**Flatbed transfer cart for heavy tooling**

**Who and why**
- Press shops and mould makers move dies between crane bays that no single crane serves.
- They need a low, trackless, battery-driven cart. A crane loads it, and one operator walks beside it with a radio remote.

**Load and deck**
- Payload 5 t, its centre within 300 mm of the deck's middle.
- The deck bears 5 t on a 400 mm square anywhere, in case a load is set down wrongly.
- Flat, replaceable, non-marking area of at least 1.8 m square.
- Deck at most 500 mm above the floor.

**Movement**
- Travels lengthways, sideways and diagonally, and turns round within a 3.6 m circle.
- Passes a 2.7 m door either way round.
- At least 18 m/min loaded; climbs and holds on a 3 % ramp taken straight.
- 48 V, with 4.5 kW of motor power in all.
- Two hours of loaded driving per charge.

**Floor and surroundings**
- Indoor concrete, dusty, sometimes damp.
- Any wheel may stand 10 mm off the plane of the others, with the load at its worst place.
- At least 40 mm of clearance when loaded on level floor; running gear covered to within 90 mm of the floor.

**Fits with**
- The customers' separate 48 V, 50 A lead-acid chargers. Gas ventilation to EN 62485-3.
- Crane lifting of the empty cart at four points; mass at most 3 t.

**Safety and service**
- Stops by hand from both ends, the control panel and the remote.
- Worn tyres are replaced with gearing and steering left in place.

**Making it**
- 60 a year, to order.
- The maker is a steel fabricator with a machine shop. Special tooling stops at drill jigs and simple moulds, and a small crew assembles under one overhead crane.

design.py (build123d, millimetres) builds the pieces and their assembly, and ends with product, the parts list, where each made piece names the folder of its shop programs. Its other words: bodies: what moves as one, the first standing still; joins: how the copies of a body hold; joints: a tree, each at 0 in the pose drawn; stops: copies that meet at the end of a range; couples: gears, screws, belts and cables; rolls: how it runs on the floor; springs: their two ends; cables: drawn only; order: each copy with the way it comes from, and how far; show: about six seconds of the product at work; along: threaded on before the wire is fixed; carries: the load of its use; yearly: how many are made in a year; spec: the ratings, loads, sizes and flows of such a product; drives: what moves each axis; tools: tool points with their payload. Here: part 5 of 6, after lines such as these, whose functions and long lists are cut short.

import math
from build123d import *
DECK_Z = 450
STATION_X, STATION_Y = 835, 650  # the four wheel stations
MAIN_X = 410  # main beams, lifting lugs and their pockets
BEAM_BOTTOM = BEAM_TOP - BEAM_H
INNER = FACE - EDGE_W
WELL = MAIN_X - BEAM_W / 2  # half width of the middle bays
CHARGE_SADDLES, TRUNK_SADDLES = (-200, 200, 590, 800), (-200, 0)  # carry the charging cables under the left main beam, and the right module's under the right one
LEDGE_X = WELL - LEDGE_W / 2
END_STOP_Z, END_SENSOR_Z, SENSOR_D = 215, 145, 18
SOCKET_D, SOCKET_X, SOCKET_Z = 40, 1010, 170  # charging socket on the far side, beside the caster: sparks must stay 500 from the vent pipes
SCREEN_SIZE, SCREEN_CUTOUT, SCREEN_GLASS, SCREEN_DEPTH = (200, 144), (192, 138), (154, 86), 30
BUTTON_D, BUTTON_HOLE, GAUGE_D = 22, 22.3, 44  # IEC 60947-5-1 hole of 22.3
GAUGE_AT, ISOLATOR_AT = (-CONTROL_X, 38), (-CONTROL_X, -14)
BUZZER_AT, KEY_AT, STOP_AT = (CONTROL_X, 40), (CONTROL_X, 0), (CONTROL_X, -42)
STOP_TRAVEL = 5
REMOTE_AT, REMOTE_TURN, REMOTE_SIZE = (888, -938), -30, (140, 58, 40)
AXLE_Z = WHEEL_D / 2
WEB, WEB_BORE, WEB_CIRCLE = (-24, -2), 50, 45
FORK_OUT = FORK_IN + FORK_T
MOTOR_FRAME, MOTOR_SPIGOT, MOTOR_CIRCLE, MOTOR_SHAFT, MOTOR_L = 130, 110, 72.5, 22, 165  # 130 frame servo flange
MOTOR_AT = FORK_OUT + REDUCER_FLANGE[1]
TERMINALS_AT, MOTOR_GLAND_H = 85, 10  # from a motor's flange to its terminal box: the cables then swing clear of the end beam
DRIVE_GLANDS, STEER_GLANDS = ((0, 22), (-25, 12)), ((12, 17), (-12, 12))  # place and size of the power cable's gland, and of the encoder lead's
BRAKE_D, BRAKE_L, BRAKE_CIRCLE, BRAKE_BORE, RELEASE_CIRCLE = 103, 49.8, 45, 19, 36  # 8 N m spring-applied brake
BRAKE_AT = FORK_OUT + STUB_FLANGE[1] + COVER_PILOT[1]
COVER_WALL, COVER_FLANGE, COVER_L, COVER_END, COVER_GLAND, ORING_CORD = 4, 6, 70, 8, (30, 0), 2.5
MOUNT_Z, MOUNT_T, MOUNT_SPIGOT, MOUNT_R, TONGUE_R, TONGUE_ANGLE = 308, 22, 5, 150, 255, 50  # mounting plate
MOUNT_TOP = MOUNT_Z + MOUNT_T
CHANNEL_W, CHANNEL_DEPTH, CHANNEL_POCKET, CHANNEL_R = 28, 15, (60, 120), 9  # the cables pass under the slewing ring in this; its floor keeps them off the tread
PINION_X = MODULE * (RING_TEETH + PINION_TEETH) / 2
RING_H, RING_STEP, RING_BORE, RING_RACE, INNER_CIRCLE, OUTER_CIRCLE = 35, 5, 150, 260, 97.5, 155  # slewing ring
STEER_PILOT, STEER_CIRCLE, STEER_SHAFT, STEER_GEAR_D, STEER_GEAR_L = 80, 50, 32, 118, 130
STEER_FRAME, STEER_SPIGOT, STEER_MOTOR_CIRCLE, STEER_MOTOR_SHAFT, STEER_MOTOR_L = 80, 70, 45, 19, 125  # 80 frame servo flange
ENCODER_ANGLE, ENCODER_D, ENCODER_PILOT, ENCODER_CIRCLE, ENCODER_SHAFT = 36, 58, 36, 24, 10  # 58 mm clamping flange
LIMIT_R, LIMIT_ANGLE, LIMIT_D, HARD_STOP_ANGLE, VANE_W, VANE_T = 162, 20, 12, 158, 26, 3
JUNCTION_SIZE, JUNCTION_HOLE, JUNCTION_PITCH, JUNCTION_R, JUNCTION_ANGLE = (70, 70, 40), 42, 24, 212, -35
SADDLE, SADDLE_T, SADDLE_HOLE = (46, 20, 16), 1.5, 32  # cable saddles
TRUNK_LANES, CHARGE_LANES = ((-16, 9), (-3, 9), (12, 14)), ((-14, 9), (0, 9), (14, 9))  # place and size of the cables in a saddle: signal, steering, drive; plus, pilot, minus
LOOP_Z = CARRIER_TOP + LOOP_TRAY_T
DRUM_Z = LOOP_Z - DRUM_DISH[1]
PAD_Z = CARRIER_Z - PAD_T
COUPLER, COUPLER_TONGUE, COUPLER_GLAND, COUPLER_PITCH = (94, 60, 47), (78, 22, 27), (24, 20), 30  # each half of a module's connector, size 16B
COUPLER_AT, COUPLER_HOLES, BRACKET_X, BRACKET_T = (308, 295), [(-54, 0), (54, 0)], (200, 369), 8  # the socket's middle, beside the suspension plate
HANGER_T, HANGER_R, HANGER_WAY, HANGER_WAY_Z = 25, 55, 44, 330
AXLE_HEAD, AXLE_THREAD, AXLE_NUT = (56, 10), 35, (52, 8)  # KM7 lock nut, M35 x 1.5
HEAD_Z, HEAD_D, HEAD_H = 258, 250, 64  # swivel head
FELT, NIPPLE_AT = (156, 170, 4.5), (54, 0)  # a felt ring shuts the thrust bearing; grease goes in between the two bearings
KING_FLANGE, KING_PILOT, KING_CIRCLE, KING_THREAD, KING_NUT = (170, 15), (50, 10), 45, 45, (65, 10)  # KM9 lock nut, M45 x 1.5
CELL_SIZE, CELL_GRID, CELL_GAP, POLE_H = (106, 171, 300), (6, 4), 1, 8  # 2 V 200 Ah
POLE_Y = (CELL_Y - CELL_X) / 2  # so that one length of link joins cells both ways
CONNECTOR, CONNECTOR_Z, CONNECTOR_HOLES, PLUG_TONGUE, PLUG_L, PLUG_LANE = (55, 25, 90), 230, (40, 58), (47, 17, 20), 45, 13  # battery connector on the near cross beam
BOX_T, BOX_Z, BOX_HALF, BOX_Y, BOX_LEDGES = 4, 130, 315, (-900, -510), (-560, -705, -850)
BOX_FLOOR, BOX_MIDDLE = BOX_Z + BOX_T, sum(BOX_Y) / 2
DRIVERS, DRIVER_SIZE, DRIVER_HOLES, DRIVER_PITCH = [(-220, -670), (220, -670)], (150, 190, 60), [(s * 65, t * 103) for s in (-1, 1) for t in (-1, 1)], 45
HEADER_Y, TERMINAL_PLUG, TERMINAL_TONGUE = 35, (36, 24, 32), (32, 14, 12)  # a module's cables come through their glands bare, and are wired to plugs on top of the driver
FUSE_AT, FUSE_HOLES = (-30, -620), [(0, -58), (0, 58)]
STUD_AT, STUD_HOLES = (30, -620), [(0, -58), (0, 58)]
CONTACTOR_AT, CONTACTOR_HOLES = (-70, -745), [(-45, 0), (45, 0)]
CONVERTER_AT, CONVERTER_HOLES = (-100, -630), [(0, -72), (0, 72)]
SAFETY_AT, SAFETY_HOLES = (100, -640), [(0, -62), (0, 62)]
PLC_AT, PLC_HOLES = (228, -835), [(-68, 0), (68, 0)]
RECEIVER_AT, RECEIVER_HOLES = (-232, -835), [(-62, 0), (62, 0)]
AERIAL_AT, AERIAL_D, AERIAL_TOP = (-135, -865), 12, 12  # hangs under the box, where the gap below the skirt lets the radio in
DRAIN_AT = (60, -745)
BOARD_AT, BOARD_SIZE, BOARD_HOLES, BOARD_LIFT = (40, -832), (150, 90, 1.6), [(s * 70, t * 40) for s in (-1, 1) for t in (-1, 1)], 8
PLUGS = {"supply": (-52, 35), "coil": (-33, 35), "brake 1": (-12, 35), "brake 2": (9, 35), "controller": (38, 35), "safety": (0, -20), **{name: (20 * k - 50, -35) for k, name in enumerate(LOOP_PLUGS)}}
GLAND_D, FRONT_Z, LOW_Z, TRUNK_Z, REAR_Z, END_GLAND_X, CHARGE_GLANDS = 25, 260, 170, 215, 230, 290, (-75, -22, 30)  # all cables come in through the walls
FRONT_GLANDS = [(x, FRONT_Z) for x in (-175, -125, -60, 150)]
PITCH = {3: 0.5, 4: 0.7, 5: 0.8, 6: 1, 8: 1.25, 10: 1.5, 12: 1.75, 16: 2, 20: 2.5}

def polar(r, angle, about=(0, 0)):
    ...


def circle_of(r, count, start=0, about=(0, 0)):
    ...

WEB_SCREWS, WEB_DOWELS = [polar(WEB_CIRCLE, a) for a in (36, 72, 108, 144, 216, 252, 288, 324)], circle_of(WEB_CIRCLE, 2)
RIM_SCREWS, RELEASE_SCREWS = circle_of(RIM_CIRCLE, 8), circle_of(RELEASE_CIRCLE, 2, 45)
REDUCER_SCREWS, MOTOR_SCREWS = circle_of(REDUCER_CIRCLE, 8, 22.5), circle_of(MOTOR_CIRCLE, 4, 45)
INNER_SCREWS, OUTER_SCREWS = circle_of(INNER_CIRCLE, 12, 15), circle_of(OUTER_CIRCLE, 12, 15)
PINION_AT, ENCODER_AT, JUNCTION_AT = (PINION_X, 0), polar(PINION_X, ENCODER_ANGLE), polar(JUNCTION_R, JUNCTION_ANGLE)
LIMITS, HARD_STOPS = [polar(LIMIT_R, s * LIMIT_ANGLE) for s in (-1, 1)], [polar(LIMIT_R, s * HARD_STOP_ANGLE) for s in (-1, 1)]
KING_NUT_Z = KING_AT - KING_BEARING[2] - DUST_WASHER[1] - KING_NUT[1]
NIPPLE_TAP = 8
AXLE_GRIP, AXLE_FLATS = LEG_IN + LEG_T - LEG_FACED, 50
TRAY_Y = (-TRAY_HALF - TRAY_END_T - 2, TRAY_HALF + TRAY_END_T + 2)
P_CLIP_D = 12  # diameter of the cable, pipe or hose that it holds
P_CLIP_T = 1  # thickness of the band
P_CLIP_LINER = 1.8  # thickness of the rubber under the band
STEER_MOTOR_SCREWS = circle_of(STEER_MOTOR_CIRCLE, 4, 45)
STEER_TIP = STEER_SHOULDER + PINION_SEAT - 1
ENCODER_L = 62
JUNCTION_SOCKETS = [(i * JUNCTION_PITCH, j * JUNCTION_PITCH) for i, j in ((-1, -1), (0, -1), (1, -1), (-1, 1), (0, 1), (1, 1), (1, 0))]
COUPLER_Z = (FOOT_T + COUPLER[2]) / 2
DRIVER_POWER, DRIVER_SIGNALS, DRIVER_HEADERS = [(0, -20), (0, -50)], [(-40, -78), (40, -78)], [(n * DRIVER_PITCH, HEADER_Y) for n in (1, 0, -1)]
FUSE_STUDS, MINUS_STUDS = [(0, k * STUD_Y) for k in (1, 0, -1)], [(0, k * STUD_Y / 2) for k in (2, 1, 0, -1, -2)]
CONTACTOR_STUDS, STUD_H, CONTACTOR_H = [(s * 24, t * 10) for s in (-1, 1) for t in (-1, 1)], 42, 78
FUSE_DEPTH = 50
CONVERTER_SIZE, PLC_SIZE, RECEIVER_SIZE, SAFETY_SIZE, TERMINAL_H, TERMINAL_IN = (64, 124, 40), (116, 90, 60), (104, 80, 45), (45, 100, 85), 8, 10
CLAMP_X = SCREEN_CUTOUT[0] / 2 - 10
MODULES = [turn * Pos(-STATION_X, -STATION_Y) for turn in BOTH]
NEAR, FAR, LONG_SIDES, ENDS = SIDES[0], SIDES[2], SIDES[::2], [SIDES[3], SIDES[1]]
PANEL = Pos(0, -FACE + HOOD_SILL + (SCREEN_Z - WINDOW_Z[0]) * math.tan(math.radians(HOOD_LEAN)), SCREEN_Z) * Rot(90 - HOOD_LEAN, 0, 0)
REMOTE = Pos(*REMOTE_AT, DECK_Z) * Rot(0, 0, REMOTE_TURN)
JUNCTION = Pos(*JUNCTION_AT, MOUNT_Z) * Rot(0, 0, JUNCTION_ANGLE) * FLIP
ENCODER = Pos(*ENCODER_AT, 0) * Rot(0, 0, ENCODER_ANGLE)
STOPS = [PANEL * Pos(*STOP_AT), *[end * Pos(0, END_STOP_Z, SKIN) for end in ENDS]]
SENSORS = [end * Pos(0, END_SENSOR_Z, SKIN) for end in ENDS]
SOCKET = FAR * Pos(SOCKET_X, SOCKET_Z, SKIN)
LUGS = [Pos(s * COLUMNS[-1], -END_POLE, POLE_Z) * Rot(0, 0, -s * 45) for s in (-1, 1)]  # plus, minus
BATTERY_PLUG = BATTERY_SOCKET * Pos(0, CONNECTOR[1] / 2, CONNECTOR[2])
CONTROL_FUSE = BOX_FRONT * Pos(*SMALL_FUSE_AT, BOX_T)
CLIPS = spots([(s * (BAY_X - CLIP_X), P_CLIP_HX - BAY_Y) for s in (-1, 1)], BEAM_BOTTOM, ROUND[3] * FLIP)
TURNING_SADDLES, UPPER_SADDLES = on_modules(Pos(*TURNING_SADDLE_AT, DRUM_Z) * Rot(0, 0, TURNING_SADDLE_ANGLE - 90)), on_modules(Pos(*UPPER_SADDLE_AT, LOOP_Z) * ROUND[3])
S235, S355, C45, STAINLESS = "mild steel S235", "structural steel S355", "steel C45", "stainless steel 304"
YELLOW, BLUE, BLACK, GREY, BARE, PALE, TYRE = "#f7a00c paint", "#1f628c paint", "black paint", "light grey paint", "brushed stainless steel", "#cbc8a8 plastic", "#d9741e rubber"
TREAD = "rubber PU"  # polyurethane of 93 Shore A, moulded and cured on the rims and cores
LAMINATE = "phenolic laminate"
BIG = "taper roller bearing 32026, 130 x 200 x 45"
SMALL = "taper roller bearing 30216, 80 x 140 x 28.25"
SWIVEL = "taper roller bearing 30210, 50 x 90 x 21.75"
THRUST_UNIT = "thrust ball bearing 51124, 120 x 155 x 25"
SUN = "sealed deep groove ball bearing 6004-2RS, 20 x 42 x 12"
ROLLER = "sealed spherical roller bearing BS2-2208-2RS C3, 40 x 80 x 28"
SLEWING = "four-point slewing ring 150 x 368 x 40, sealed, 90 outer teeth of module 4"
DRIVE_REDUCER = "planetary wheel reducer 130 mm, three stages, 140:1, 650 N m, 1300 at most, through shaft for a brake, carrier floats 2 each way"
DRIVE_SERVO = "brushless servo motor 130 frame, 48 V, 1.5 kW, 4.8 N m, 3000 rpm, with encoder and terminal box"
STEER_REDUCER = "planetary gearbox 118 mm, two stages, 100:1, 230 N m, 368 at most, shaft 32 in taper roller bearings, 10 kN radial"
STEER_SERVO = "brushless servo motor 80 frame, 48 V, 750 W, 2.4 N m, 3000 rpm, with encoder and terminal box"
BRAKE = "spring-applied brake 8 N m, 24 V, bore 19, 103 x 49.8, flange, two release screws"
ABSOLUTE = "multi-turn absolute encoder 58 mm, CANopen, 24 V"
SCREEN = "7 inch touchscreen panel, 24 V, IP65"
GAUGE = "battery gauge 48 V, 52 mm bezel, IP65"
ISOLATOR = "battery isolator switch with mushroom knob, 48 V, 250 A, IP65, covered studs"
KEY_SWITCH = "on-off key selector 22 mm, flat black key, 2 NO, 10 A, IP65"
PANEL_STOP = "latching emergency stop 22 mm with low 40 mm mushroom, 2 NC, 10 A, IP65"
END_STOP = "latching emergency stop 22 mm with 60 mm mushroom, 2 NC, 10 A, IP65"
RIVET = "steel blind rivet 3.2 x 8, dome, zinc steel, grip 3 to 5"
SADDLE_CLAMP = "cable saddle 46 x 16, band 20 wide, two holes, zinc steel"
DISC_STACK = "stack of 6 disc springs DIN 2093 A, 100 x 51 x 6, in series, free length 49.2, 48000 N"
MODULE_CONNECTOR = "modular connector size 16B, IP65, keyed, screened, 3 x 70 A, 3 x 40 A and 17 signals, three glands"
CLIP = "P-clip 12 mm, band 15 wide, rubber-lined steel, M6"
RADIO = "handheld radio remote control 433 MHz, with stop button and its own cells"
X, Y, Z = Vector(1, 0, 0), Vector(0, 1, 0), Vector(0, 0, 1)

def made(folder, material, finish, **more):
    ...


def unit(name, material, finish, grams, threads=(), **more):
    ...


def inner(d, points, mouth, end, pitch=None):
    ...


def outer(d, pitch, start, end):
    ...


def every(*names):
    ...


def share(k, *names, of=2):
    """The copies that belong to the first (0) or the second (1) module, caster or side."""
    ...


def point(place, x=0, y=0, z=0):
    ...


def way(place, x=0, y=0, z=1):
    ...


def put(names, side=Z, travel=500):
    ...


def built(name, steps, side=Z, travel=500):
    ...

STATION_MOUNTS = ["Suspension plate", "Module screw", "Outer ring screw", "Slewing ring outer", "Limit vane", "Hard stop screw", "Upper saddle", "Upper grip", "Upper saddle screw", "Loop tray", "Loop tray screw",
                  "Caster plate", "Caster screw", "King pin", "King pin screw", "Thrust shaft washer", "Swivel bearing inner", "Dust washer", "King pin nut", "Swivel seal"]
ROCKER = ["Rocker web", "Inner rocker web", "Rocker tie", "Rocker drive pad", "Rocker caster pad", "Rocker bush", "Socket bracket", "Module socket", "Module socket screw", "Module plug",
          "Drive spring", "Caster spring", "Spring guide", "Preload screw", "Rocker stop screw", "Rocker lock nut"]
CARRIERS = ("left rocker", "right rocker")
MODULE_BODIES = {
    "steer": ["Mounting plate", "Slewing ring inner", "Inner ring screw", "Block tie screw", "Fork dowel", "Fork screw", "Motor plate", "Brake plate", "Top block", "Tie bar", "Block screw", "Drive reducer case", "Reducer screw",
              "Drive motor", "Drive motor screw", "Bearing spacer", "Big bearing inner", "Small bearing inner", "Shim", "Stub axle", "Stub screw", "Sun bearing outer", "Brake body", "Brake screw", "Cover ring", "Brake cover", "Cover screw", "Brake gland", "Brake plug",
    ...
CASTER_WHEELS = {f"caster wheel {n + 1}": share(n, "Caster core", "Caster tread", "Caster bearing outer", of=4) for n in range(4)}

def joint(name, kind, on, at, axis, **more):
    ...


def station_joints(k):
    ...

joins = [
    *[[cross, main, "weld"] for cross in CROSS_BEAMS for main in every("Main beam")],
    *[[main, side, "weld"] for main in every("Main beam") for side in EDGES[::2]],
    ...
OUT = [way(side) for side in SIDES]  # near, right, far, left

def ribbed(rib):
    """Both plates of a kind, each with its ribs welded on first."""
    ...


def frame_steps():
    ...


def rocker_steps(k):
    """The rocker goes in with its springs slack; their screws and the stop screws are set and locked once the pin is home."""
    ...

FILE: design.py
def module_steps(k):
    """One drive module, built on the bench."""
    motor, ahead = way(MODULES[k], 0, 1, 0), way(MODULES[k], 1, 0, 0)
    go = lambda side, *names, travel=350: put(share(k, *names), side, travel)
    rim = [{"put": share(k, "Wheel rim")}, {"put": share(k, "Drive tread"), "in_place": "poured"}]
    reducer = [{"put": share(k, "Drive reducer case", "Drive reducer carrier", "Drive reducer sun shaft")}, go(-motor, "Wheel dowel")]
    ring = [{"put": share(k, "Slewing ring inner", "Slewing ring outer")}, go(-Z, "Limit vane"), go(-Z, "Hard stop screw")]
    return [
        {"put": share(k, "Wheel core")}, go(motor, "Big bearing outer", "Big bearing inner"), go(motor, "Big seal"), go(motor, "Bearing spacer"), go(motor, "Motor plate"),
        *built(f"reducer {k + 1}", reducer, motor, 350), go(motor, "Reducer screw"), go(-motor, "Wheel screw"),
        go(-motor, "Small bearing outer", "Small bearing inner"), go(-motor, "Small seal"), *built(f"rim {k + 1}", rim, -motor), go(-motor, "Rim screw"),
        go(-motor, "Top block", "Tie bar"), put(share(k, "Block screw")[3:], motor, 100), go(-motor, "Brake plate"), put(share(k, "Block screw")[:3], -motor, 100),
        *built(f"stub axle {k + 1}", [{"put": share(k, "Stub axle")}, go(motor, "Shim")], -motor), go(-motor, "Stub screw"),
        go(-motor, "Sun bearing outer", "Sun bearing inner"), go(ahead, "Brake key"), go(-motor, "Brake body", "Brake disc"), go(-motor, "Brake circlip"), go(-motor, "Brake screw"),
        go(-motor, "Cover ring"), go(-motor, "Brake cover"), go(-motor, "Cover screw"), go(-motor, "Brake gland", "Brake plug"), go(motor, "Drive motor", "Drive rotor"), go(motor, "Drive motor screw"),
        go(Z, "Fork dowel"), go(Z, "Mounting plate"), go(Z, "Fork screw", "Block tie screw"),
        go(-Z, "Steering reducer case", "Steering reducer output", "Steering reducer input"), go(Z, "Steering reducer screw"), {"put": share(k, "Pinion key"), "path": [ahead * 8, Z * 60]},
        go(Z, "Pinion"), go(Z, "End plate"), go(Z, "End plate screw"), go(-Z, "Steering motor", "Steering rotor"), go(-Z, "Steering motor screw"),
        go(-Z, "Encoder case", "Encoder shaft"), go(Z, "Encoder screw"), go(Z, "Encoder gear"), go(way(MODULES[k] * ENCODER, 0, 1, 0), "Encoder set screw"),
        go(-Z, "Limit switch", travel=60), go(-Z, "Limit switch nut", travel=45), go(-Z, "Junction box"), go(-Z, "Junction box screw"),
        *built(f"ring {k + 1}", ring), go(Z, "Inner ring screw"), go(Z, "Suspension plate"), go(Z, "Outer ring screw"), go(Z, "Loop tray"), go(Z, "Loop tray screw"),
        *built(f"drum {k + 1}", [{"put": share(k, "Cable drum")}, go(Z, "Drum insert")]), go(Z, "Drum screw"),
        go(Z, "Turning grip", "Upper grip"), go(Z, "Turning saddle", "Upper saddle"), go(Z, "Turning saddle screw", "Upper saddle screw"),
    ]


def caster_steps(k):
    go = lambda side, *names: put(share(k, *names), side, 350)
    bearings, spacers = list(zip(share(k, "Caster bearing outer"), share(k, "Caster bearing inner"))), share(k, "Wheel spacer")
    wheels = [[{"put": [core]}, {"put": [tyre], "in_place": "poured"}, put(bearings[2 * n], -Y), put(spacers[n], Y), put(bearings[2 * n + 1], Y)]
              for n, (core, tyre) in enumerate(zip(share(k, "Caster core"), share(k, "Caster tread")))]
    pin = [{"put": share(k, "King pin")}, go(Z, "Caster plate"), go(Z, "King pin screw"), go(-Z, "Swivel seal"), go(-Z, "Thrust shaft washer", "Thrust housing washer")]
    return [{"put": share(k, "Swivel head")}, go(-Z, "Fork leg"), *built(f"king pin {k + 1}", pin), go(-Z, "Swivel bearing outer", "Swivel bearing inner"), go(-Z, "Dust washer"), go(-Z, "King pin nut", "Grease nipple"),
            *[step for n, wheel in enumerate(wheels, 2 * k + 1) for step in built(f"twin wheel {n}", wheel, -Z)], go(-Z, "Axle spacer"), go(-Z, "Axle shim"), go(-Y, "Caster axle"), go(Y, "Axle nut")]


def box_steps():
    front, glands, nuts = len(FRONT_GLANDS), every("Gland"), every("Gland nut")
    box = [{"put": ["Electrical box-1"]}, put(every("Box front", "Box rear")), put("Box rim-1"), put(every("Standoff"), -Z),
           put([*glands[:front], "Control fuse-1"], -Y), put([*nuts[:front], "Fuse nut-1"], Y, 60), put(glands[front:], Y), put(nuts[front:], -Y, 30), put(every("Aerial", "Box drain"), -Z), put("Aerial nut-1"),
           put(every("Servo driver", "Main fuse", "Minus block", "Contactor", "Converter", "Safety relay", "Controller", "Receiver", "Relay board")), put(every("Unit screw", "Board screw"))]
    return [{"group": "electrical box", "steps": box}, {"put": ["@electrical box"], "path": [-Y * 15, Z * 500]}, put(every("Box screw")), put(every("Signal terminal plug", "Motor terminal plug")),
            *built("box lid", [{"put": ["Box lid-1"]}, put("Lid gasket-1", -Z)]), put(every("Lid screw"))]


def battery_steps():
    return [{"put": ["Battery tray-1"]}, put(every("Tray end")), put(every("Cell packer")), put(every("Cell")), put(every("Cell link", "Cable lug")), put(every("Pole bolt")), put(every("Pole boot"))]


def panel_steps():
    out = way(PANEL)
    front = lambda *names, deep=20: {"put": every(*names), "path": [out * deep, -Y * 150]}
    back = lambda *names: put(every(*names), -out, 150)
    return [{"put": ["Panel hood-1"]}, put("Panel cheek-1", -X), put("Panel cheek-2", X), put("Panel bezel-1", -Y), front("Legend plate"),
            front("Screen case", "Screen glass", deep=SCREEN_DEPTH + 3), back("Screen clamp"), back("Screen clamp screw"), front("Gauge case", "Gauge glass", deep=45), back("Gauge nut"), back("Isolator body"), front("Isolator nut"), front("Isolator knob"),
            front("Buzzer", deep=52), front("Key switch body", "Key switch knob"), front("Panel stop body", "Panel stop head"), put(every("Button nut")[:3], -out, 150), back("Key switch contacts", "Panel stop contacts")]


def end_steps(k):
    out, (front, back) = way(ENDS[k]), share(k, "Sensor nut")
    return [{"put": share(k, "End skirt")}, put(share(k, "End stop body", "End stop head"), out), put(every("Button nut")[3 + k], -out), put(share(k, "End stop contacts"), -out),
            put(share(k, "Obstacle sensor"), out), put(front, out), put(back, -out)]


order = [
    *frame_steps(),
    *rocker_steps(0), *rocker_steps(1),
    *[step for k in (0, 1) for step in built(f"caster {k + 1}", caster_steps(k), -Z)],
    *[{"put": every("Caster screw")[n::2], "path": [-Z * 150, Y * s * 30, -Z * 350]} for n, s in enumerate((-1, 1))],
    *[step for k in (0, 1) for step in [{"group": f"module {k + 1}", "steps": module_steps(k)}, {"put": [f"@module {k + 1}"], "path": [way(MODULES[k], 0, -40, 0), Z * 500]}]], put(every("Module screw")),
    *[{"put": share(k, "Module plug"), "path": [way(MODULES[k], 0, -45, 0), Z * 200]} for k in (0, 1)],
    *box_steps(), *built("control recess", panel_steps(), -Y), put(every("Bezel screw"), -Y),
    *built("battery", battery_steps()), put(every("Tray screw")), put("Pole mat-1"), put("Battery plug-1"),
    *[step for k in (0, 1) for step in [*built(f"end {k + 1}", end_steps(k), way(ENDS[k])), put(share(k, "End skirt screw"), way(ENDS[k]))]],
    put("Far panel-1", Y), put(every("Far panel screw"), Y),
    *built("socket skirt", [{"put": ["Socket skirt-1"]}, put("Charging socket-1", Y), put("Socket nut-1", -Y), put("Socket cap-1", Y)], Y),
    *[step for k, out in enumerate(OUT[::2]) for step in [put([*share(k, "Left skirt"), *every("Right skirt")[k:]], out), put(share(k, "Side skirt screw", "Nameplate"), out), put(share(k, "Rivet", "Rivet mandrel"), out)]],
    *built("battery hatch", [{"put": ["Battery hatch-1"]}, put(every("Hatch rib"), -Z)]), *ribbed("Drive hatch rib"), *ribbed("Box hatch rib"),
    put(every("Long border", "Short border")), put(every("Side border")), put(every("Border screw")),
    put(every("Near inlay", "Middle inlay", "Far inlay")), put(every("Remote case", "Remote keys", "Remote stop")),
]

# ---------------------------------------------------------------- cables
BEND, TIGHT_BEND = 3.5, 3  # radius where a cable lies still, in diameters; the second inside the slewing ring and at a module's connector
PLUS, MINUS, POWER, SIGNAL = "red rubber", "black rubber", "orange rubber", "grey rubber"


def bent(d, *course, bend=BEND):
    """The way through corners, each bent to a radius; a body's name among them says what carries the corners after it."""
    body, corners = "frame", []
    for item in course:
        body = item if isinstance(item, str) else body
        corners += [] if isinstance(item, str) else [(body, Vector(item))]
    legs = [(b - a).normalized() for (_, a), (_, b) in zip(corners, corners[1:])]
    through = [[*corners[0], legs[0]]]
    for (body, corner), before, after in zip(corners[1:], legs, legs[1:]):
        back = bend * d * math.tan(math.radians(before.get_angle(after)) / 2)
        through += [[body, corner - before * back, before], [body, corner + after * back, after]] if back > 0.5 else [[body, corner, after]]
    return [*through, [*corners[-1], legs[-1]]]


def cable(d, finish, *course):
    return {"d": d, "finish": finish, "through": bent(d, *course)}


def lead(d, finish, start, end, level, *by):
    """Rises from a terminal in the box, runs level and comes down on another; a list of corners leads in from outside."""
    start, end = [tip if isinstance(tip, list) else [tip, (tip.X, tip.Y, level)] for tip in (start, end)]
    return cable(d, finish, *start, *[(x, y, level) for x, y in by], *reversed(end))


def terminals(middle, high, places):
    return [Vector(middle[0] + x, middle[1] + y, BOX_FLOOR + high) for x, y in places]


def row(middle, size, side, *xs):
    return terminals(middle, size[2] + TERMINAL_H, [(x, side * (size[1] / 2 - TERMINAL_IN)) for x in xs])


LOOP = (((-50, 92), 180), ((-144, 53), 225), ((-10, -200), 360))  # points of the cables' loop and its heading there, with the wheel straight
CHANNEL_LANES, ENCODER_LANE = (-2, 8, 0), -10.5  # of the signal, steering and drive cables in the mounting plate's channel, and of the drive encoder's lead
RISE_Y, DROP_Y, CROSSING_Y, CROSSING_PITCH = (-40, -50, -20), 398, -418, 22  # where those three come up, where they go down, and where they cross to the box
MOTOR_TERMINALS = (MOTOR_AT + TERMINALS_AT, AXLE_Z + MOTOR_FRAME / 2 + 26 + MOTOR_GLAND_H)
STEER_TERMINALS = (-STEER_FRAME / 2 - 26 - MOTOR_GLAND_H, MOUNT_Z - STEER_GEAR_L - TERMINALS_AT)
BRAKE_BACK = BRAKE_AT + BRAKE_L


def module_cables(k):
    at = lambda *corners: [point(MODULES[k], *corner) for corner in corners]
    steer, carrier, finishes = f"steer {k + 1}", CARRIERS[k], (SIGNAL, POWER, POWER)
    bed = lambda d: MOUNT_TOP - CHANNEL_DEPTH + d / 2  # in the mounting plate's channel
    gland_x, gland_z, gland_end = lambda n: COUPLER_AT[0] + (n - 1) * COUPLER_PITCH, PAD_Z + COUPLER_Z, COUPLER[1] / 2 + COUPLER_GLAND[1]

    def junction(n, z):
        socket = point(JUNCTION, *JUNCTION_SOCKETS[n], JUNCTION_SIZE[2] + 8)
        return at((socket.X, socket.Y, z), socket)

    def flexing(n, *start):
        """Up through the slewing ring and round the loop to the module's plug; n is its lane. Freed at its terminals, it draws out through the channel."""
        (u, d), half, mouth = TRUNK_LANES[n], SADDLE[1] / 2, COUPLER_AT[1] - COUPLER[1] - gland_end
        turning = bent(d, steer, *start, *[point(TURNING_SADDLES[k], x, u, d / 2) for x in (38 + 6 * (n == 1), -half)], bend=TIGHT_BEND)
        loop = [[body, point(MODULES[k], *polar(u, heading - 90, spot), LOOP_Z + d / 2), way(MODULES[k], *polar(1, heading), 0)] for body, (spot, heading) in zip((steer, steer, carrier), LOOP)]
        fixed = bent(d, carrier, *[point(UPPER_SADDLES[k], x, u, d / 2) for x in (half, u / 2 - 46)], *at((gland_x(n), 95, LOOP_Z + d / 2), (gland_x(n), mouth - 15, gland_z), (gland_x(n), mouth, gland_z)), bend=TIGHT_BEND)
        return {"d": d, "finish": finishes[n], "through": turning + loop + fixed}

    def trunk(n):
        """From the module's socket down to the frame, and through a gland to its plug on the driver; the right module's run under the main beam."""
        (u, d), (x, y), across = TRUNK_LANES[n], [a + b for a, b in zip(DRIVERS[k], DRIVER_HEADERS[n])], CROSSING_Y + (2 * k - 1) * (n - 1) * CROSSING_PITCH
        if k:
            lane, under = MAIN_X - u, BEAM_BOTTOM - d / 2
            by = [*at((gland_x(n), DROP_Y, TRUNK_Z)), (lane, TRUNK_SADDLES[1] + 50, under), (lane, TRUNK_SADDLES[0] - 35, under), (lane, across, TRUNK_Z)]
        else:
            by = [*at((gland_x(2) - 10 * (n - 2), DROP_Y - 16 * n, TRUNK_Z)), (-WELL - 25 - 8 * n, across, TRUNK_Z)]
        return {"d": d, "finish": finishes[n], "through": bent(d, carrier, *at((gland_x(n), COUPLER_AT[1] + gland_end, gland_z), (gland_x(n), DROP_Y, gland_z)), "frame", *by,
                                                                (x, across, TRUNK_Z), (x, y + TERMINAL_PLUG[1] / 2, TRUNK_Z), bend=TIGHT_BEND)}

    def channel(n, y, z):
        x = CHANNEL_LANES[n]
        return at((x, y, z), (x, y, 295), (x, -FORK_OUT - 12, bed(9)), (x, RISE_Y[n], bed(9)))

    return [
        flexing(2, *at((0, *MOTOR_TERMINALS), (0, MOTOR_TERMINALS[0], 288), (0, FORK_OUT + 12, bed(14)), (0, RISE_Y[2], bed(14)), (0, RISE_Y[2] - 10, DRUM_Z + 7), (85, RISE_Y[2] - 10, DRUM_Z + 7))),
        flexing(1, *at((PINION_X - 12, *STEER_TERMINALS), (PINION_X - 12, -125, STEER_TERMINALS[1]), (115, -170, 195)), *channel(1, -170, 245)),
        flexing(0, *reversed(junction(5, 205)), *at((80, -205, 228)), *channel(0, -205, 240)),
        trunk(2), trunk(1), trunk(0),
        cable(6, SIGNAL, steer, *at((DRIVE_GLANDS[1][0], *MOTOR_TERMINALS), (DRIVE_GLANDS[1][0], MOTOR_TERMINALS[0], 275), *[(ENCODER_LANE, y, z) for y, z in ((170, 295), (FORK_OUT + 12, bed(6)), (-FORK_OUT - 12, bed(6)), (-138, 300), (-138, 265))], (90, -140, 225)), *junction(3, 225)),
        cable(5, SIGNAL, steer, *at((COVER_GLAND[0], -BRAKE_BACK, AXLE_Z), (COVER_GLAND[0], -230, AXLE_Z), (150, -205, 120)), *junction(4, 195)),
        cable(6, SIGNAL, steer, *at((PINION_X + 12, *STEER_TERMINALS), (PINION_X + 12, -110, STEER_TERMINALS[1])), *junction(6, 190)),
        cable(6, SIGNAL, steer, *at((*ENCODER_AT, MOUNT_Z - ENCODER_L - 12), (*ENCODER_AT, 210), (282, 28, 210), (282, -28, 210)), *junction(2, 210)),
        cable(4, SIGNAL, steer, *at((*LIMITS[0], MOUNT_Z - 32), (*LIMITS[0], 215)), *junction(1, 215)),
        cable(4, SIGNAL, steer, *at((*LIMITS[1], MOUNT_Z - 32), (*LIMITS[1], 245), (141, 20, 245), (141, -65, 235)), *junction(0, 230)),
    ]


def battery_cables(k, finish, stud):
    """One pole: from its lug to the battery's plug, and from the socket to the box."""
    s, lug = 2 * k - 1, point(LUGS[k], 0, -40, 7)
    top, bottom = point(BATTERY_PLUG, s * PLUG_LANE, 0, PLUG_L), point(BATTERY_PLUG, s * PLUG_LANE, 0, -CONNECTOR[2])
    return [cable(12, finish, lug, point(LUGS[k], 0, -117, 7), top + Z * 54, top),
            cable(12, finish, bottom, (bottom.X, bottom.Y, LOW_Z), (stud.X, BOX_Y[1] + 45, LOW_Z), (stud.X, stud.Y + 8, LOW_Z))]


def from_socket(n):
    """From the charging socket, along under the left main beam, through a gland in the rear of the box; n is its lane."""
    u, d = CHARGE_LANES[n + 1]
    pin, lane, under, across, x = point(SOCKET, -11 * n, 0, -40), u - MAIN_X, BEAM_BOTTOM - d / 2, CROSSING_Y + 4 + u, CHARGE_GLANDS[n + 1]
    return [pin, pin - Y * (70 - 10 * n), (lane, 900 + 10 * n, under - 10), (lane, CHARGE_SADDLES[-1] + 35, under), (lane, CHARGE_SADDLES[0] - 35, under), (lane, across, under - 10), (x, across, REAR_Z), (x, BOX_Y[1] - 40, REAR_Z)]


def from_panel(spot, deep, n, aside, loop, back=25):
    """From the back of a control, through a gland in the front of the box. Each lead makes a loop to the right, given by its distance from the box,
    its foot, its far side and its top: the recess draws 350 out of the frame on them, to be wired or to reach the control fuse."""
    x, start, (ahead, low, far, high) = FRONT_GLANDS[n][0] + aside, point(PANEL, *spot, -deep), loop
    y = BOX_Y[0] - ahead
    return [start, point(PANEL, *spot, -deep - back), (start.X, y, low[0]), (far, y, low[1]), (far, y, high), (x, y, FRONT_Z), (x, BOX_Y[0] + 60, FRONT_Z)]


def from_end(k, device, deep, up, level):
    """From an end of the cart, over the rocker, through a clip under a bay beam and along the battery tray to a gland in the rear of the box, where it rises behind the driver."""
    s, back, z, low = 2 * k - 1, point(device, z=-deep), REAR_Z + up, LOW_Z + up
    clip, rise, fall, inside = point(CLIPS[k], z=P_CLIP_T + P_CLIP_LINER + P_CLIP_D / 2 - up), s * (INNER - 12 + up), s * (610 - up), BOX_Y[1] - 40 + up
    return [back, (rise, 0, back.Z), (rise, 0, HANGER_WAY_Z + up), (fall, 0, HANGER_WAY_Z + up), (fall, -90, z + 10), clip + X * s * 45, clip - X * s * 25, (s * (MAIN_X + 50), clip.Y, z - 5), (s * LEDGE_X, clip.Y, z - 5),
            (s * LEDGE_X, TRAY_Y[0] - 20, low), (s * END_GLAND_X, BOX_Y[1] + 60, low), (s * END_GLAND_X, inside, low), (s * END_GLAND_X, inside, level)]


FUSE, BUSBAR = terminals(FUSE_AT, STUD_H, FUSE_STUDS), terminals(STUD_AT, STUD_H, MINUS_STUDS)
SMALL_FUSE, (AERIAL,) = [[point(CONTROL_FUSE, x, 0, -FUSE_DEPTH - back) for back in (0, 25)] for x in (-5, 5)], terminals(AERIAL_AT, AERIAL_TOP - BOX_T, [(0, 0)])
*CONTACTOR, COIL = terminals(CONTACTOR_AT, CONTACTOR_H, [*CONTACTOR_STUDS, (0, 0)])
LEFT, RIGHT = [terminals(driver, DRIVER_SIZE[2] + 10, DRIVER_POWER + DRIVER_SIGNALS) for driver in DRIVERS]

CONVERTER = row(CONVERTER_AT, CONVERTER_SIZE, 1, -16, 16, 0) + row(CONVERTER_AT, CONVERTER_SIZE, -1, 0)
PLC = row(PLC_AT, PLC_SIZE, 1, -40, 10, 26, 42) + row(PLC_AT, PLC_SIZE, -1, -40, 0, 40)
RECEIVER = row(RECEIVER_AT, RECEIVER_SIZE, 1, -36, 10, 36) + row(RECEIVER_AT, RECEIVER_SIZE, -1, 36)
(SAFETY,) = row(SAFETY_AT, SAFETY_SIZE, -1, 0)
BOARD = dict(zip(PLUGS, terminals(BOARD_AT, BOARD_LIFT + BOARD_SIZE[2], PLUGS.values())))
ISOLATOR_STUDS = [(ISOLATOR_AT[0] + x, ISOLATOR_AT[1]) for x in (-17, 17)]
STRAP_EYE = point(REMOTE, REMOTE_SIZE[0] / 2 + 8, 0, REMOTE_SIZE[2] - 7)

# 48 V rail: 24 cells of 200 Ah, 115 A rated and 210 A peak. 35 mm2 runs from the plus pole through the battery's connector, the 160 A fuse and the
#   isolator to the contactor, and from the minus pole through the connector to the busbar; 25 mm2 goes on to each servo driver. The charging socket
#   (50 A, 16 mm2) has the 63 A fuse. Neither pole touches the frame, and the charger is a unit of its own, so no mains comes on board.
# 24 V rail: the converter, fed from behind the isolator through the 6 A control fuse, gives 6.3 A and limits its current. The relay board passes it to
#   the safety relay, the coil (0.5 A), both brakes (1 A each) and the controller (1 A), which passes it on to screen, receiver, buzzer, sensors and the
#   drivers' logic. The gauge reads the converter's input.
# Each drive motor (37 A, 74 A peak): its driver's first axis, by the orange 14 mm drag-chain cable of 3 x 6 mm2, screened.
# Each steering motor (19 A, 30 A peak): its driver's second axis, by the orange 9 mm drag-chain cable of 3 x 2.5 mm2, screened.
# Both motor encoders, the absolute encoder, both limit switches and the brake of a module: grey leads to its junction box, and from there the
#   grey 9 mm cable to the driver. The brake's pair passes through the driver's plug to its output on the relay board.
# A module's three cables run from terminals to one plug, which is drawn through the drive hatch; three fixed cables go on from its socket.
# Obstacle sensors: controller inputs, through the rear glands. CAN links driver 2, controller, receiver and driver 1. There is no fan:
#   the drivers shed their heat through the steel floor of the box.
# Stop loop, two channels, in four-core leads: radio stop, both end stops, the charging socket's pilot contacts, key switch and panel stop lie in series
#   on the relay board and end on the safety relay. Each of its two outputs takes one channel of both drivers' safe torque off; the first also holds
#   the contactor, the second the brakes. It resets on the controller's pulse only, and only once the contactor's mirror contact has closed.
cables = [
    *module_cables(0), *module_cables(1), *battery_cables(0, PLUS, FUSE[0]), *battery_cables(1, MINUS, BUSBAR[0]),
    lead(9, PLUS, from_socket(-1), FUSE[1], 230),
    lead(9, MINUS, from_socket(1), BUSBAR[1], 225),
    lead(9, SIGNAL, from_socket(0), BOARD["charger"], 290),
    lead(12, PLUS, from_panel(ISOLATOR_STUDS[0], 74, 0, 0, (75, (104, 75), 40, 310), back=8), FUSE[2], 260),
    lead(12, PLUS, from_panel(ISOLATOR_STUDS[1], 74, 1, 0, (75, (110, 104), 20, 285), back=8), CONTACTOR[0], 250),
    lead(10, PLUS, CONTACTOR[3], LEFT[0], 290),
    lead(10, PLUS, CONTACTOR[2], RIGHT[0], 250),
    lead(10, MINUS, BUSBAR[4], LEFT[1], 280),
    lead(10, MINUS, BUSBAR[3], RIGHT[1], 270),
    lead(5, PLUS, SMALL_FUSE[1], CONTACTOR[1], 270),
    lead(5, PLUS, SMALL_FUSE[0], CONVERTER[0], 235, (-128, -790)),
    lead(5, MINUS, BUSBAR[2], CONVERTER[1], 200),
    lead(6, SIGNAL, CONVERTER[3], BOARD["supply"], 245),
    lead(5, SIGNAL, BOARD["coil"], COIL, 235),
    lead(6, SIGNAL, BOARD["brake 1"], LEFT[3], 295),
    lead(6, SIGNAL, BOARD["brake 2"], RIGHT[2], 235),
    lead(7, SIGNAL, BOARD["controller"], PLC[0], 230),
    lead(8, SIGNAL, BOARD["safety"], SAFETY, 260),
    lead(6, SIGNAL, PLC[1], RIGHT[3], 225),
    lead(6, SIGNAL, PLC[6], RECEIVER[1], 270),
    lead(6, SIGNAL, RECEIVER[0], LEFT[2], 225),
    lead(3, MINUS, RECEIVER[3], AERIAL, 220),
    lead(5, SIGNAL, RECEIVER[2], BOARD["radio"], 205),
    lead(6, SIGNAL, from_panel((-30, -40), SCREEN_DEPTH, 2, 3.5, (52, (130, 100), 75, 290)), PLC[5], 250),
    lead(4, SIGNAL, from_panel(GAUGE_AT, 36, 2, -3.5, (62, (150, 145), 60, 310)), CONVERTER[2], 280),
    lead(4, SIGNAL, from_panel(BUZZER_AT, 45, 3, 6, (44, (150, 110), 260, 310)), PLC[4], 220),
    lead(5, SIGNAL, from_panel((KEY_AT[0], KEY_AT[1] + 5), 47, 3, 0, (56, (130, 100), 260, 310)), BOARD["key"], 195),
    lead(5, SIGNAL, from_panel((STOP_AT[0] - 12, STOP_AT[1] + 5), 47, 3, -5.5, (68, (100, 90), 260, 310)), BOARD["stop"], 235),
    lead(5, SIGNAL, from_end(0, STOPS[1] * Pos(0, 5), 47, 3, 295), BOARD["left stop"], 295, (-190, -800)),
    lead(5, SIGNAL, from_end(1, STOPS[2] * Pos(0, 5), 47, 3, 290), BOARD["right stop"], 290),
    lead(5, SIGNAL, from_end(0, SENSORS[0], 34, -3, 270), PLC[2], 270),
    lead(5, SIGNAL, from_end(1, SENSORS[1], 34, -3, 235), PLC[3], 235),
    cable(4, MINUS, STRAP_EYE, STRAP_EYE + (22, -12, 0), (1030, -985, DECK_Z + 2), (1065, -975, DECK_Z + 2), (1075, -1010, DECK_Z + 2), (1010, -1015, DECK_Z + 2), (975, -1040, DECK_Z + 2), (958, -1012, DECK_Z + 2), (990, -1000, DECK_Z + 2)),  # the remote's strap
]


both_ways = lambda name, *values: {f"{name} {n}": value for n, value in zip((1, 2), 2 * values)}
SPIN = math.degrees(math.atan2(STATION_X, STATION_Y))  # the wheels' angle for turning on the spot

product = {
    "name": "Trackless flatbed transfer cart, 5 t",
    "yearly": 60,
    "pieces": {
        "Main beam": made("main_beam", S235, YELLOW),
        "Cross beam": made("cross_beam", S235, YELLOW),
        "Vent cross beam": made("vent_cross_beam", S235, YELLOW),
        "Bay beam": made("bay_beam", S235, YELLOW),
        "Panel beam": made("panel_beam", S235, YELLOW),
        "Edge beam": made("edge_beam", S235, YELLOW),
        "Vent beam": made("vent_beam", S235, YELLOW),
        "Vent pipe": made("vent_pipe", S235, YELLOW),
        "Rocker hanger": made("rocker_hanger", S355, YELLOW),
        "Spring seat": made("spring_seat", S355, YELLOW),
        "Sleeve bush": unit("ribbed push-in cable bush for a bore of 44", "PA6", "black plastic", 5),
        "Cable clip": unit(CLIP, "zinc steel", "zinc steel", 10.1),
        "Cable clip liner": unit(CLIP, "rubber", "black rubber", 1.8, flexible=True),
        "Cable clip screw": {"bought": "ISO4762 M6x10"},
        "Lower saddle": unit(SADDLE_CLAMP, "mild steel S235", "zinc steel", 25),
        "Lower grip": made("cable_grip", "rubber EPDM", "black rubber"),
        "Charge grip": made("charge_grip", "rubber EPDM", "black rubber"),
        "Lower saddle screw": {"bought": "ISO4762 M5x10"},
        "Ledge": made("ledge", S235, YELLOW),
        "Lifting lug": made("lifting_lug", S355, YELLOW),
        "Pocket liner": made("pocket_liner", S235, BLACK),
        "Corner post": made("corner_post", S235, YELLOW),
        "Skirt post": made("skirt_post", S235, YELLOW),
        "Panel post": made("panel_post", S235, YELLOW),
        "Panel sill": made("panel_sill", S235, YELLOW),
        "Lead tray": made("lead_tray", S235, YELLOW),
        "Deck plate": made("deck_plate", S235, YELLOW),
        "Deck rib": made("deck_rib", S355, YELLOW),
        "Rim bar": made("rim_bar", S235, YELLOW),
        "Band": made("band", STAINLESS, BARE),
        "Vent band": made("vent_band", STAINLESS, BARE),
        "Band end": made("band_end", STAINLESS, BARE),
        "Drive hatch": made("drive_hatch", S355, YELLOW),
        "Box hatch": made("box_hatch", S235, YELLOW),
        "Battery hatch": made("battery_hatch", S235, YELLOW),
        "Hatch rib": made("hatch_rib", S355, YELLOW),
        "Box hatch rib": made("box_hatch_rib", S355, YELLOW),
        "Drive hatch rib": made("deck_rib", S355, YELLOW),
        "Long border": made("long_border", STAINLESS, "stainless steel"),
        "Side border": made("side_border", STAINLESS, "stainless steel"),
        "Short border": made("short_border", STAINLESS, "stainless steel"),
        "Border screw": {"bought": "ISO10642 M5x12", "finish": "stainless steel"},
        "Near inlay": made("near_inlay", LAMINATE, PALE),
        "Middle inlay": made("middle_inlay", LAMINATE, PALE),
        "Far inlay": made("far_inlay", LAMINATE, PALE),
        "Left skirt": made("left_skirt", S235, YELLOW),
        "Right skirt": made("right_skirt", S235, YELLOW),
        "Socket skirt": made("socket_skirt", S235, YELLOW),
        "End skirt": made("end_skirt", S235, YELLOW),
        "Far panel": made("far_panel", S235, YELLOW),
        "Side skirt screw": {"bought": "ISO7380 M6x10", "finish": YELLOW},
        "End skirt screw": {"bought": "ISO7380 M6x10", "finish": YELLOW},
        "Far panel screw": {"bought": "ISO7380 M5x10"},
        "Nameplate": made("nameplate", STAINLESS, "stainless steel"),
        "Rivet": unit(RIVET, "mild steel", "zinc steel", 0.54, set=True),
        "Rivet mandrel": unit(RIVET, "mild steel", "zinc steel", 0.22, set=True),
        "Panel bezel": made("panel_bezel", S235, BLUE),
        "Panel hood": made("panel_hood", S235, BLUE),
        "Panel cheek": made("panel_cheek", S235, BLUE),
        "Bezel screw": {"bought": "ISO7380 M5x10"},
        "Screen case": unit(SCREEN, "ABS", "#8d8f99 plastic", 550, inner(4, circle_of(CLAMP_X, 2), -SCREEN_DEPTH, 10 - SCREEN_DEPTH)),
        "Screen glass": unit(SCREEN, "glass", "#d5dce6 plastic", 70),
        "Screen clamp": unit("mounting bracket of the touchscreen panel", "mild steel S235", "zinc steel", 45),
        "Screen clamp screw": {"bought": "ISO4762 M4x12"},
        "Gauge case": unit(GAUGE, "ABS", "black plastic", 70, outer(GAUGE_D, 1.5, 0, -20)),
        "Gauge glass": unit(GAUGE, "PC", "#9a9a98 plastic", 3),
        "Gauge nut": unit("ring nut M44 x 1.5", "PA6", "black plastic", 5, inner(GAUGE_D, [(0, 0)], 0, 6, 1.5)),
        "Isolator body": unit(ISOLATOR, "PA6-GF30", "black plastic", 420, outer(BUTTON_D, 1.5, 0, 12)),
        "Isolator nut": unit("front ring M22 x 1.5", "PA6", "black plastic", 5, inner(BUTTON_D, [(0, 0)], 0, 8, 1.5)),
        "Isolator knob": unit(ISOLATOR, "PA6", "#e0283c plastic", 30),
        "Buzzer": unit("flashing buzzer 22 mm, LED, 24 V, 20 mA", "PC", "#8c1c38 plastic", 20, outer(BUTTON_D, 1.5, 0, -27)),
        "Key switch body": unit(KEY_SWITCH, "PA6", "black plastic", 14, outer(BUTTON_D, 1.5, 0, -13)),
        "Key switch knob": unit(KEY_SWITCH, "PA6", "black plastic", 8),
        "Key switch contacts": unit(KEY_SWITCH, "PA6", "grey plastic", 28),
        "Panel stop body": unit(PANEL_STOP, "PA6", "black plastic", 14, outer(BUTTON_D, 1.5, 0, -13)),
        "Panel stop head": unit(PANEL_STOP, "PA6", "#e0283c plastic", 14),
        "Panel stop contacts": unit(PANEL_STOP, "PA6", "grey plastic", 28),
        "End stop body": unit(END_STOP, "PA6", "black plastic", 14, outer(BUTTON_D, 1.5, 0, -13)),
        "End stop head": unit(END_STOP, "PA6", "#e0283c plastic", 28),
        "End stop contacts": unit(END_STOP, "PA6", "grey plastic", 28),
        "Button nut": unit("ring nut M22 x 1.5", "PA6", "grey plastic", 4, inner(BUTTON_D, [(0, 0)], 0, 6, 1.5)),
        "Legend plate": unit("self-adhesive legend plate 34 x 13", "acrylic", "#e6dc96 plastic", 0.4),
        "Obstacle sensor": unit("diffuse photoelectric sensor M18, 24 V, range 0.3 to 3 m, IP66", "PBT-GF30", "#14241e plastic", 45, outer(SENSOR_D, 1, 36, -26)),
        "Sensor nut": unit("lock nut M18 x 1", "PBT-GF30", "black plastic", 2, inner(SENSOR_D, [(0, 0)], 0, 4, 1)),
        "Charging socket": unit("charging socket 48 V, 50 A, keyed, 2 touch-proof contacts, 2 NC pilot contacts that the plug opens", "PA6", "black plastic", 110, outer(SOCKET_D, 1.5, 0, -20)),
        "Socket nut": unit("lock nut M40 x 1.5", "PA6", "black plastic", 8, inner(SOCKET_D, [(0, 0)], 0, 7, 1.5)),
        "Socket cap": unit("push-on cap of the charging socket", "TPE", "black rubber", 11.5),
        "Remote case": unit(RADIO, "PA6-GF30", "#1c1418 plastic", 300),
        "Remote keys": unit(RADIO, "silicone", "white plastic", 15),
        "Remote stop": unit(RADIO, "PA6", "#e0283c plastic", 12),
        "Wheel core": made("wheel_core", C45, BLACK),
        "Wheel rim": made("wheel_rim", S355, BLACK),
        "Rim screw": {"bought": "ISO4762 M10x25"},
        "Drive tread": made("drive_tread", TREAD, TYRE),
        "Wheel dowel": {"bought": "ISO2338 10x24"},
        "Wheel screw": {"bought": "ISO4762 M10x30"},
        "Big bearing outer": unit(BIG, "bearing steel 100Cr6", "ground steel", 1700),
        "Big bearing inner": unit(BIG, "bearing steel 100Cr6", "ground steel", 3300),
        "Big seal": unit("radial shaft seal 160 x 200 x 12", "rubber NBR", "black rubber", 130),
        "Bearing spacer": made("bearing_spacer", C45, "steel"),
        "Small bearing outer": unit(SMALL, "bearing steel 100Cr6", "ground steel", 528),
        "Small bearing inner": unit(SMALL, "bearing steel 100Cr6", "ground steel", 1072),
        "Small seal": unit("radial shaft seal 100 x 140 x 12", "rubber NBR", "black rubber", 100),
        "Shim": unit("pack of shim rings 80 x 100, 1 thick in all, steel, DIN 988", "steel strip, cold rolled", "steel", 22),
        "Motor plate": made("motor_plate", S355, BLACK),
        "Brake plate": made("brake_plate", S355, BLACK),
        "Top block": made("top_block", S355, BLACK),
        "Tie bar": made("tie_bar", S355, BLACK),
        "Block screw": {"bought": "ISO4762 M16x45"},
        "Drive reducer case": unit(DRIVE_REDUCER, "alloy steel 42CrMo4", "blackened steel", 8200, inner(8, MOTOR_SCREWS, MOTOR_AT, FORK_OUT)),
        "Drive reducer carrier": unit(DRIVE_REDUCER, "alloy steel 42CrMo4", "ground steel", 2500, inner(10, WEB_SCREWS, WEB[1], WEB[1] + 24)),
        "Drive reducer sun shaft": unit(DRIVE_REDUCER, "alloy steel 42CrMo4", "ground steel", 850),
        "Reducer screw": {"bought": "ISO4762 M10x30"},
        "Drive motor": unit(DRIVE_SERVO, "aluminium", BLACK, 5600),
        "Drive rotor": unit(DRIVE_SERVO, "steel C45", "ground steel", 2400),
        "Drive motor screw": {"bought": "ISO4762 M8x25"},
        "Stub axle": made("stub_axle", C45, "blackened steel"),
        "Stub screw": {"bought": "ISO4762 M10x30"},
        "Sun bearing outer": unit(SUN, "bearing steel 100Cr6", "ground steel", 42),
        "Sun bearing inner": unit(SUN, "bearing steel 100Cr6", "ground steel", 27),
        "Brake key": unit("parallel key DIN 6885 A 6 x 6 x 20", "steel C45", "steel", 5),
        "Brake body": unit(BRAKE, "mild steel S235", "zinc steel", 1790),
        "Brake disc": unit(BRAKE, "steel C45", "blackened steel", 144),
        "Brake circlip": unit("shaft circlip DIN 471 19 x 1.2, groove 18 x 1.3", "spring steel", "blackened spring steel", 1.1),
        "Brake screw": {"bought": "ISO4762 M5x60"},
        "Cover ring": {"bought": "ORING 116x2.5", "material": "rubber NBR"},
        "Brake cover": made("brake_cover", "aluminium 6061-T6", "aluminium", threads=inner(12, [COVER_GLAND, *RELEASE_SCREWS], COVER_L, COVER_L - COVER_END, 1.5)),
        "Cover screw": {"bought": "ISO4762 M5x16"},
        "Brake gland": unit("cable gland M12 x 1.5, nylon, IP68", "PA6", "black plastic", 4, outer(12, 1.5, 0, -7)),
        "Brake plug": unit("blanking plug M12 x 1.5, nylon, with seal", "PA6", "red plastic", 1.5, outer(12, 1.5, 0, -7)),
        "Mounting plate": made("mounting_plate", S355, BLACK, threads=inner(LIMIT_D, LIMITS, 0, MOUNT_T, 1)),
        "Fork dowel": {"bought": "ISO2338 8x24"},
        "Fork screw": {"bought": "ISO4762 M12x30"},
        "Steering reducer case": unit(STEER_REDUCER, "alloy steel 42CrMo4", "aluminium", 6000, inner(10, circle_of(STEER_CIRCLE, 4, 45), 0, -18) + inner(6, STEER_MOTOR_SCREWS, -STEER_GEAR_L, 16 - STEER_GEAR_L)),
        "Steering reducer output": unit(STEER_REDUCER, "alloy steel 42CrMo4", "ground steel", 1500, inner(10, [(0, 0)], STEER_TIP, STEER_TIP - 22)),
        "Steering reducer input": unit(STEER_REDUCER, "alloy steel 42CrMo4", "ground steel", 400),
        "Steering reducer screw": {"bought": "ISO4762 M10x25"},
        "Steering motor": unit(STEER_SERVO, "aluminium", BLACK, 2100),
        "Steering rotor": unit(STEER_SERVO, "steel C45", "ground steel", 800),
        "Steering motor screw": {"bought": "ISO4762 M6x20"},
        "Pinion key": unit("parallel key DIN 6885 B 10 x 8 x 36", "steel C45", "steel", 22),
        "Pinion": made("pinion", "case-hardening steel 16MnCr5", "steel"),
        "End plate": made("end_plate", S235, "zinc steel"),
        "End plate screw": {"bought": "ISO7380 M10x20"},
        "Encoder case": unit(ABSOLUTE, "aluminium", "aluminium", 300, inner(4, circle_of(ENCODER_CIRCLE, 3), 0, -9)),
        "Encoder shaft": unit(ABSOLUTE, "stainless steel 304", "ground steel", 50),
        "Encoder screw": {"bought": "ISO4762 M4x25"},
        "Encoder gear": made("encoder_gear", "acetal (POM)", "white plastic"),
        "Encoder set screw": {"bought": "ISO4026 M4x8"},
        "Limit switch": unit("inductive limit switch M12, flush, range 2 mm, 24 V", "brass", "chrome", 25, outer(LIMIT_D, 1, MOUNT_T + 1, -24)),
        "Limit switch nut": unit("lock nut M12 x 1", "brass", "chrome", 4, inner(LIMIT_D, [(0, 0)], 0, 4, 1)),
        "Junction box": unit("signal junction box, 6 sockets M12 at a pitch of 24, terminals and a gland for its trunk, IP67", "PBT-GF30", "grey plastic", 260),
        "Junction box screw": {"bought": "ISO4762 M5x12"},
        "Upper saddle": unit(SADDLE_CLAMP, "mild steel S235", "zinc steel", 25),
        "Upper grip": made("cable_grip", "rubber EPDM", "black rubber"),
        "Upper saddle screw": {"bought": "ISO4762 M5x10"},
        "Module screw": {"bought": "ISO4762 M16x35"},
        "Module socket": unit(f"{MODULE_CONNECTOR}: socket in a surface housing with locking lever", "aluminium", GREY, 520),
        "Module socket screw": {"bought": "ISO4762 M5x12"},
        "Module plug": unit(f"{MODULE_CONNECTOR}: plug in a hood", "aluminium", GREY, 430),
        "Rocker web": made("rocker_web", S355, BLACK),
        "Inner rocker web": made("inner_rocker_web", S355, BLACK),
        "Rocker tie": made("rocker_tie", S355, BLACK),
        "Rocker drive pad": made("rocker_drive_pad", S355, BLACK),
        "Rocker caster pad": made("rocker_caster_pad", S355, BLACK),
        "Socket bracket": made("socket_bracket", S235, BLACK),
        "Rocker bush": unit("flanged bronze bush 50 x 60 x 30, with graphite plugs", "phosphor bronze", "bronze", 285),
        "Rocker shim": unit("pack of shim rings 50 x 62, 3 thick in all, steel, DIN 988", "steel strip, cold rolled", "steel", 25),
        "Rocker pin": made("rocker_pin", "hardened shaft steel", "chrome"),
        "Pin keeper": made("pin_keeper", S235, "zinc steel"),
        "Pin screw": {"bought": "ISO4762 M8x25"},
        "Keeper screw": {"bought": "ISO4762 M10x25"},
        "Drive spring": unit(f"{DISC_STACK}, set to 28 kN", "spring steel 51CrV4", "blackened spring steel", 1642),
        "Caster spring": unit(f"{DISC_STACK}, set to 19 kN", "spring steel 51CrV4", "blackened spring steel", 1642),
        "Spring guide": made("spring_guide", "case-hardening steel 16MnCr5", "steel"),
        "Seat washer": made("seat_washer", C45, "steel"),
        "Preload screw": {"bought": "ISO4017 M20x60"},
        "Rocker stop screw": {"bought": "ISO4017 M20x110"},
        "Rocker lock nut": {"bought": "ISO4035 M20"},
        "Slewing ring inner": unit(SLEWING, "alloy steel 42CrMo4", "blackened steel", 9400),
        "Slewing ring outer": unit(SLEWING, "alloy steel 42CrMo4", "blackened steel", 12500, inner(12, OUTER_SCREWS, RING_H, RING_H - 24) + inner(10, HARD_STOPS, 0, 20)),
        "Inner ring screw": {"bought": "ISO4762 M12x40"},
        "Block tie screw": {"bought": "ISO4762 M12x30"},
        "Limit vane": made("limit_vane", S235, "zinc steel"),
        "Hard stop screw": {"bought": "ISO4762 M10x20"},
        "Cable drum": made("cable_drum", "PA12", "black plastic"),
        "Drum insert": {"bought": "INSERT M5x8"},
        "Turning saddle": unit(SADDLE_CLAMP, "mild steel S235", "zinc steel", 25),
        "Turning grip": made("cable_grip", "rubber EPDM", "black rubber"),
        "Turning saddle screw": {"bought": "ISO7380 M5x10"},
        "Drum screw": {"bought": "ISO4762 M5x70"},
        "Suspension plate": made("suspension_plate", S355, BLACK),
        "Outer ring screw": {"bought": "ISO4762 M12x35"},
        "Loop tray": made("loop_tray", STAINLESS, "stainless steel"),
        "Loop tray screw": {"bought": "ISO7380 M5x10"},
        "Caster plate": made("caster_plate", S355, BLACK),
        "Caster screw": {"bought": "ISO4762 M16x50"},
        "King pin": made("king_pin", C45, "steel", threads=outer(KING_THREAD, 1.5, KING_NUT_Z - 3, KING_NUT_Z + KING_NUT[1] + 1)),
        "King pin screw": {"bought": "ISO4762 M12x30"},
        "Thrust shaft washer": unit(THRUST_UNIT, "bearing steel 100Cr6", "ground steel", 440),
        "Thrust housing washer": unit(THRUST_UNIT, "bearing steel 100Cr6", "ground steel", 720),
        "Swivel bearing outer": unit(SWIVEL, "bearing steel 100Cr6", "ground steel", 178),
        "Swivel bearing inner": unit(SWIVEL, "bearing steel 100Cr6", "ground steel", 362),
        "Dust washer": made("dust_washer", S235, "zinc steel"),
        "King pin nut": unit("self-locking shaft nut KM9, M45 x 1.5", "steel C45", "blackened steel", 120, inner(KING_THREAD, [(0, 0)], 0, KING_NUT[1], 1.5)),
        "Swivel seal": unit("oiled felt ring 156 x 170 x 4.5", "felt", "grey felt", 5.8),
        "Grease nipple": unit("grease nipple DIN 71412 A, M8 x 1", "free-cutting steel 11SMnPb30", "zinc steel", 4.4, outer(8, 1, 0, -5.5)),
        "Swivel head": made("swivel_head", S355, BLACK, threads=inner(8, [NIPPLE_AT], HEAD_Z, HEAD_Z + NIPPLE_TAP, 1)),
        "Fork leg": made("fork_leg", S355, BLACK),
        "Caster core": made("caster_core", C45, BLACK),
        "Caster tread": made("caster_tread", TREAD, TYRE),
        "Caster bearing outer": unit(ROLLER, "bearing steel 100Cr6", "ground steel", 330),
        "Caster bearing inner": unit(ROLLER, "bearing steel 100Cr6", "ground steel", 240),
        "Axle spacer": made("axle_spacer", S235, "zinc steel"),
        "Axle shim": unit("pack of shim rings 40 x 50, 1 thick in all, steel, DIN 988", "steel strip, cold rolled", "steel", 5.5),
        "Wheel spacer": made("wheel_spacer", S235, "zinc steel"),
        "Caster axle": made("caster_axle", C45, "blackened steel", threads=outer(AXLE_THREAD, 1.5, AXLE_GRIP - 1, AXLE_GRIP + AXLE_NUT[1] + 4)),
        "Axle nut": unit("self-locking shaft nut KM7, M35 x 1.5", "steel C45", "blackened steel", 65, inner(AXLE_THREAD, [(0, 0)], 0, AXLE_NUT[1], 1.5)),
        "Battery tray": made("battery_tray", S235, BLACK),
        "Tray end": made("tray_end", S355, BLACK),
        "Tray screw": {"bought": "ISO4762 M8x25"},
        "Cell packer": unit("self-adhesive EPDM foam strip 500 x 100 x 6", "foam", "black rubber", 40),
        "Cell": unit("sealed lead-acid traction cell 2 V, 200 Ah, 171 x 106 x 300", "PP", "#2a7a62 plastic", 14000, inner(8, [(0, -POLE_Y), (0, POLE_Y)], CELL_SIZE[2] + POLE_H, CELL_SIZE[2] + POLE_H - 16)),
        "Cell link": made("cell_link", "copper", "tin"),
        "Cable lug": unit("crimp cable lug 35 mm2, M8", "copper", "tin", 18),
        "Pole bolt": unit("serrated hex flange bolt M8 x 16, stainless A2, DIN 6921", "stainless steel 304", "stainless steel", 16, outer(8, PITCH[8], -2.5, -16)),
        "Pole mat": made("pole_mat", "rubber EPDM", "black rubber"),
        "Pole boot": unit("insulating terminal boot for a 35 mm2 lug", "TPE", "black rubber", 15),
        "Battery socket": unit("battery connector 175 A, 2 touch-proof poles, keyed for 48 V: fixed half", "PC", "blue plastic", 170),
        "Battery plug": unit("battery connector 175 A, 2 touch-proof poles, keyed for 48 V: plug with grip", "PC", "blue plastic", 150),
        "Connector screw": {"bought": "ISO4762 M6x30"},
        "Electrical box": made("electrical_box", S235, GREY, threads=inner(12, [DRAIN_AT], BOX_Z, BOX_FLOOR, 1.5)),
        "Box front": made("box_front", S235, GREY),
        "Box rear": made("box_rear", S235, GREY),
        "Box rim": made("box_rim", S235, GREY),
        "Lid gasket": made("lid_gasket", "rubber EPDM", "black rubber"),
        "Box lid": made("box_lid", S235, GREY),
        "Lid screw": {"bought": "ISO4762 M5x12"},
        "Box screw": {"bought": "ISO4762 M8x25"},
        "Box drain": unit("drain and breather plug M12 x 1.5, IP66", "PA6", "grey plastic", 3, outer(12, 1.5, 0, -BOX_T)),
        "Gland": unit("cable gland M25 x 1.5, nylon, IP68, with an insert for its cables", "PA6", "black plastic", 19, outer(GLAND_D, 1.5, 0, -10)),
        "Gland nut": unit("lock nut M25 x 1.5", "PA6", "black plastic", 3, inner(GLAND_D, [(0, 0)], 0, 6, 1.5)),
        "Servo driver": unit("dual servo driver 48 V, 40 A + 20 A, twice that at peak, soft start, two-channel safe torque off, CANopen", "aluminium", "aluminium", 2200),
        "Signal terminal plug": unit("plug-in terminal block, 2 x 9 poles, 8 A, keyed", "PA6", "black plastic", 20),
        "Motor terminal plug": unit("plug-in terminal block, 3 poles and screen, 76 A, keyed", "PA6", "green plastic", 45),
        "Main fuse": unit("two-way fuse block, 80 V DC: one inlet stud, fuses of 160 A and 63 A", "PBT-GF30", "black plastic", 220),
        "Control fuse": unit("panel fuse holder 22 mm, IP65, with fuse 6 A, 80 V DC", "PBT-GF30", "black plastic", 40, outer(BUTTON_D, 1.5, 0, -14)),
        "Fuse nut": unit("ring nut M22 x 1.5", "PA6", "grey plastic", 4, inner(BUTTON_D, [(0, 0)], 0, 6, 1.5)),
        "Minus block": unit("busbar block 250 A, five studs", "PBT-GF30", "blue plastic", 180),
        "Contactor": unit("DC main contactor 200 A, 48 V, coil 24 V 12 W, with mirror contact", "PBT-GF30", "black plastic", 650),
        "Converter": unit("DC-DC converter 48 V to 24 V, 150 W, short-circuit proof", "aluminium", "aluminium", 480),
        "Safety relay": unit("two-channel safety relay 24 V, PL e, force-guided contacts 6 A, cross-short detection, monitored reset", "PA6", "yellow plastic", 330),
        "Controller": unit("compact PLC 24 V with CANopen", "ABS", "grey plastic", 420),
        "Receiver": unit("radio receiver 433 MHz, 24 V, with two-channel stop output", "ABS", "orange plastic", 350),
        "Aerial": unit("stub aerial 433 MHz, through-hole mount M12 x 1", "TPE", "black plastic", 25, outer(AERIAL_D, 1, 0, AERIAL_TOP)),
        "Aerial nut": unit("lock nut M12 x 1", "brass", "chrome", 4, inner(AERIAL_D, [(0, 0)], 0, 4, 1)),
        "Unit screw": {"bought": "ISO4762 M4x8"},
        "Standoff": {"bought": "STANDOFF M3x12"},
        "Relay board": made("relay_board", "FR4", "green"),
        "Board screw": {"bought": "ISO4762 M3x6"},
    },
    "bodies": {"frame": ["Main beam-1"], **{body: share(k, *ROCKER, *STATION_MOUNTS) for k, body in enumerate(CARRIERS)}, **{f"{body} {k + 1}": share(k, *names) for k in (0, 1) for body, names in MODULE_BODIES.items()}, **CASTER_WHEELS,
               "panel stop": ["Panel stop head-1"], "isolator": ["Isolator knob-1"], "key switch": ["Key switch knob-1"]},
    "joins": joins,
    "joints": [*station_joints(0), *station_joints(1),
               joint("panel stop", "slide", "frame", STOPS[0].position, -way(PANEL), range=[0, STOP_TRAVEL], holds_by=["Panel stop head-1", "Panel stop body-1"]),
               joint("isolator", "slide", "frame", point(PANEL, *ISOLATOR_AT), -way(PANEL), range=[0, STOP_TRAVEL], holds_by=["Isolator knob-1", "Isolator body-1"]),
               joint("key switch", "hinge", "frame", point(PANEL, *KEY_AT), -way(PANEL), range=[0, 90], holds_by=["Key switch knob-1", "Key switch body-1"])],
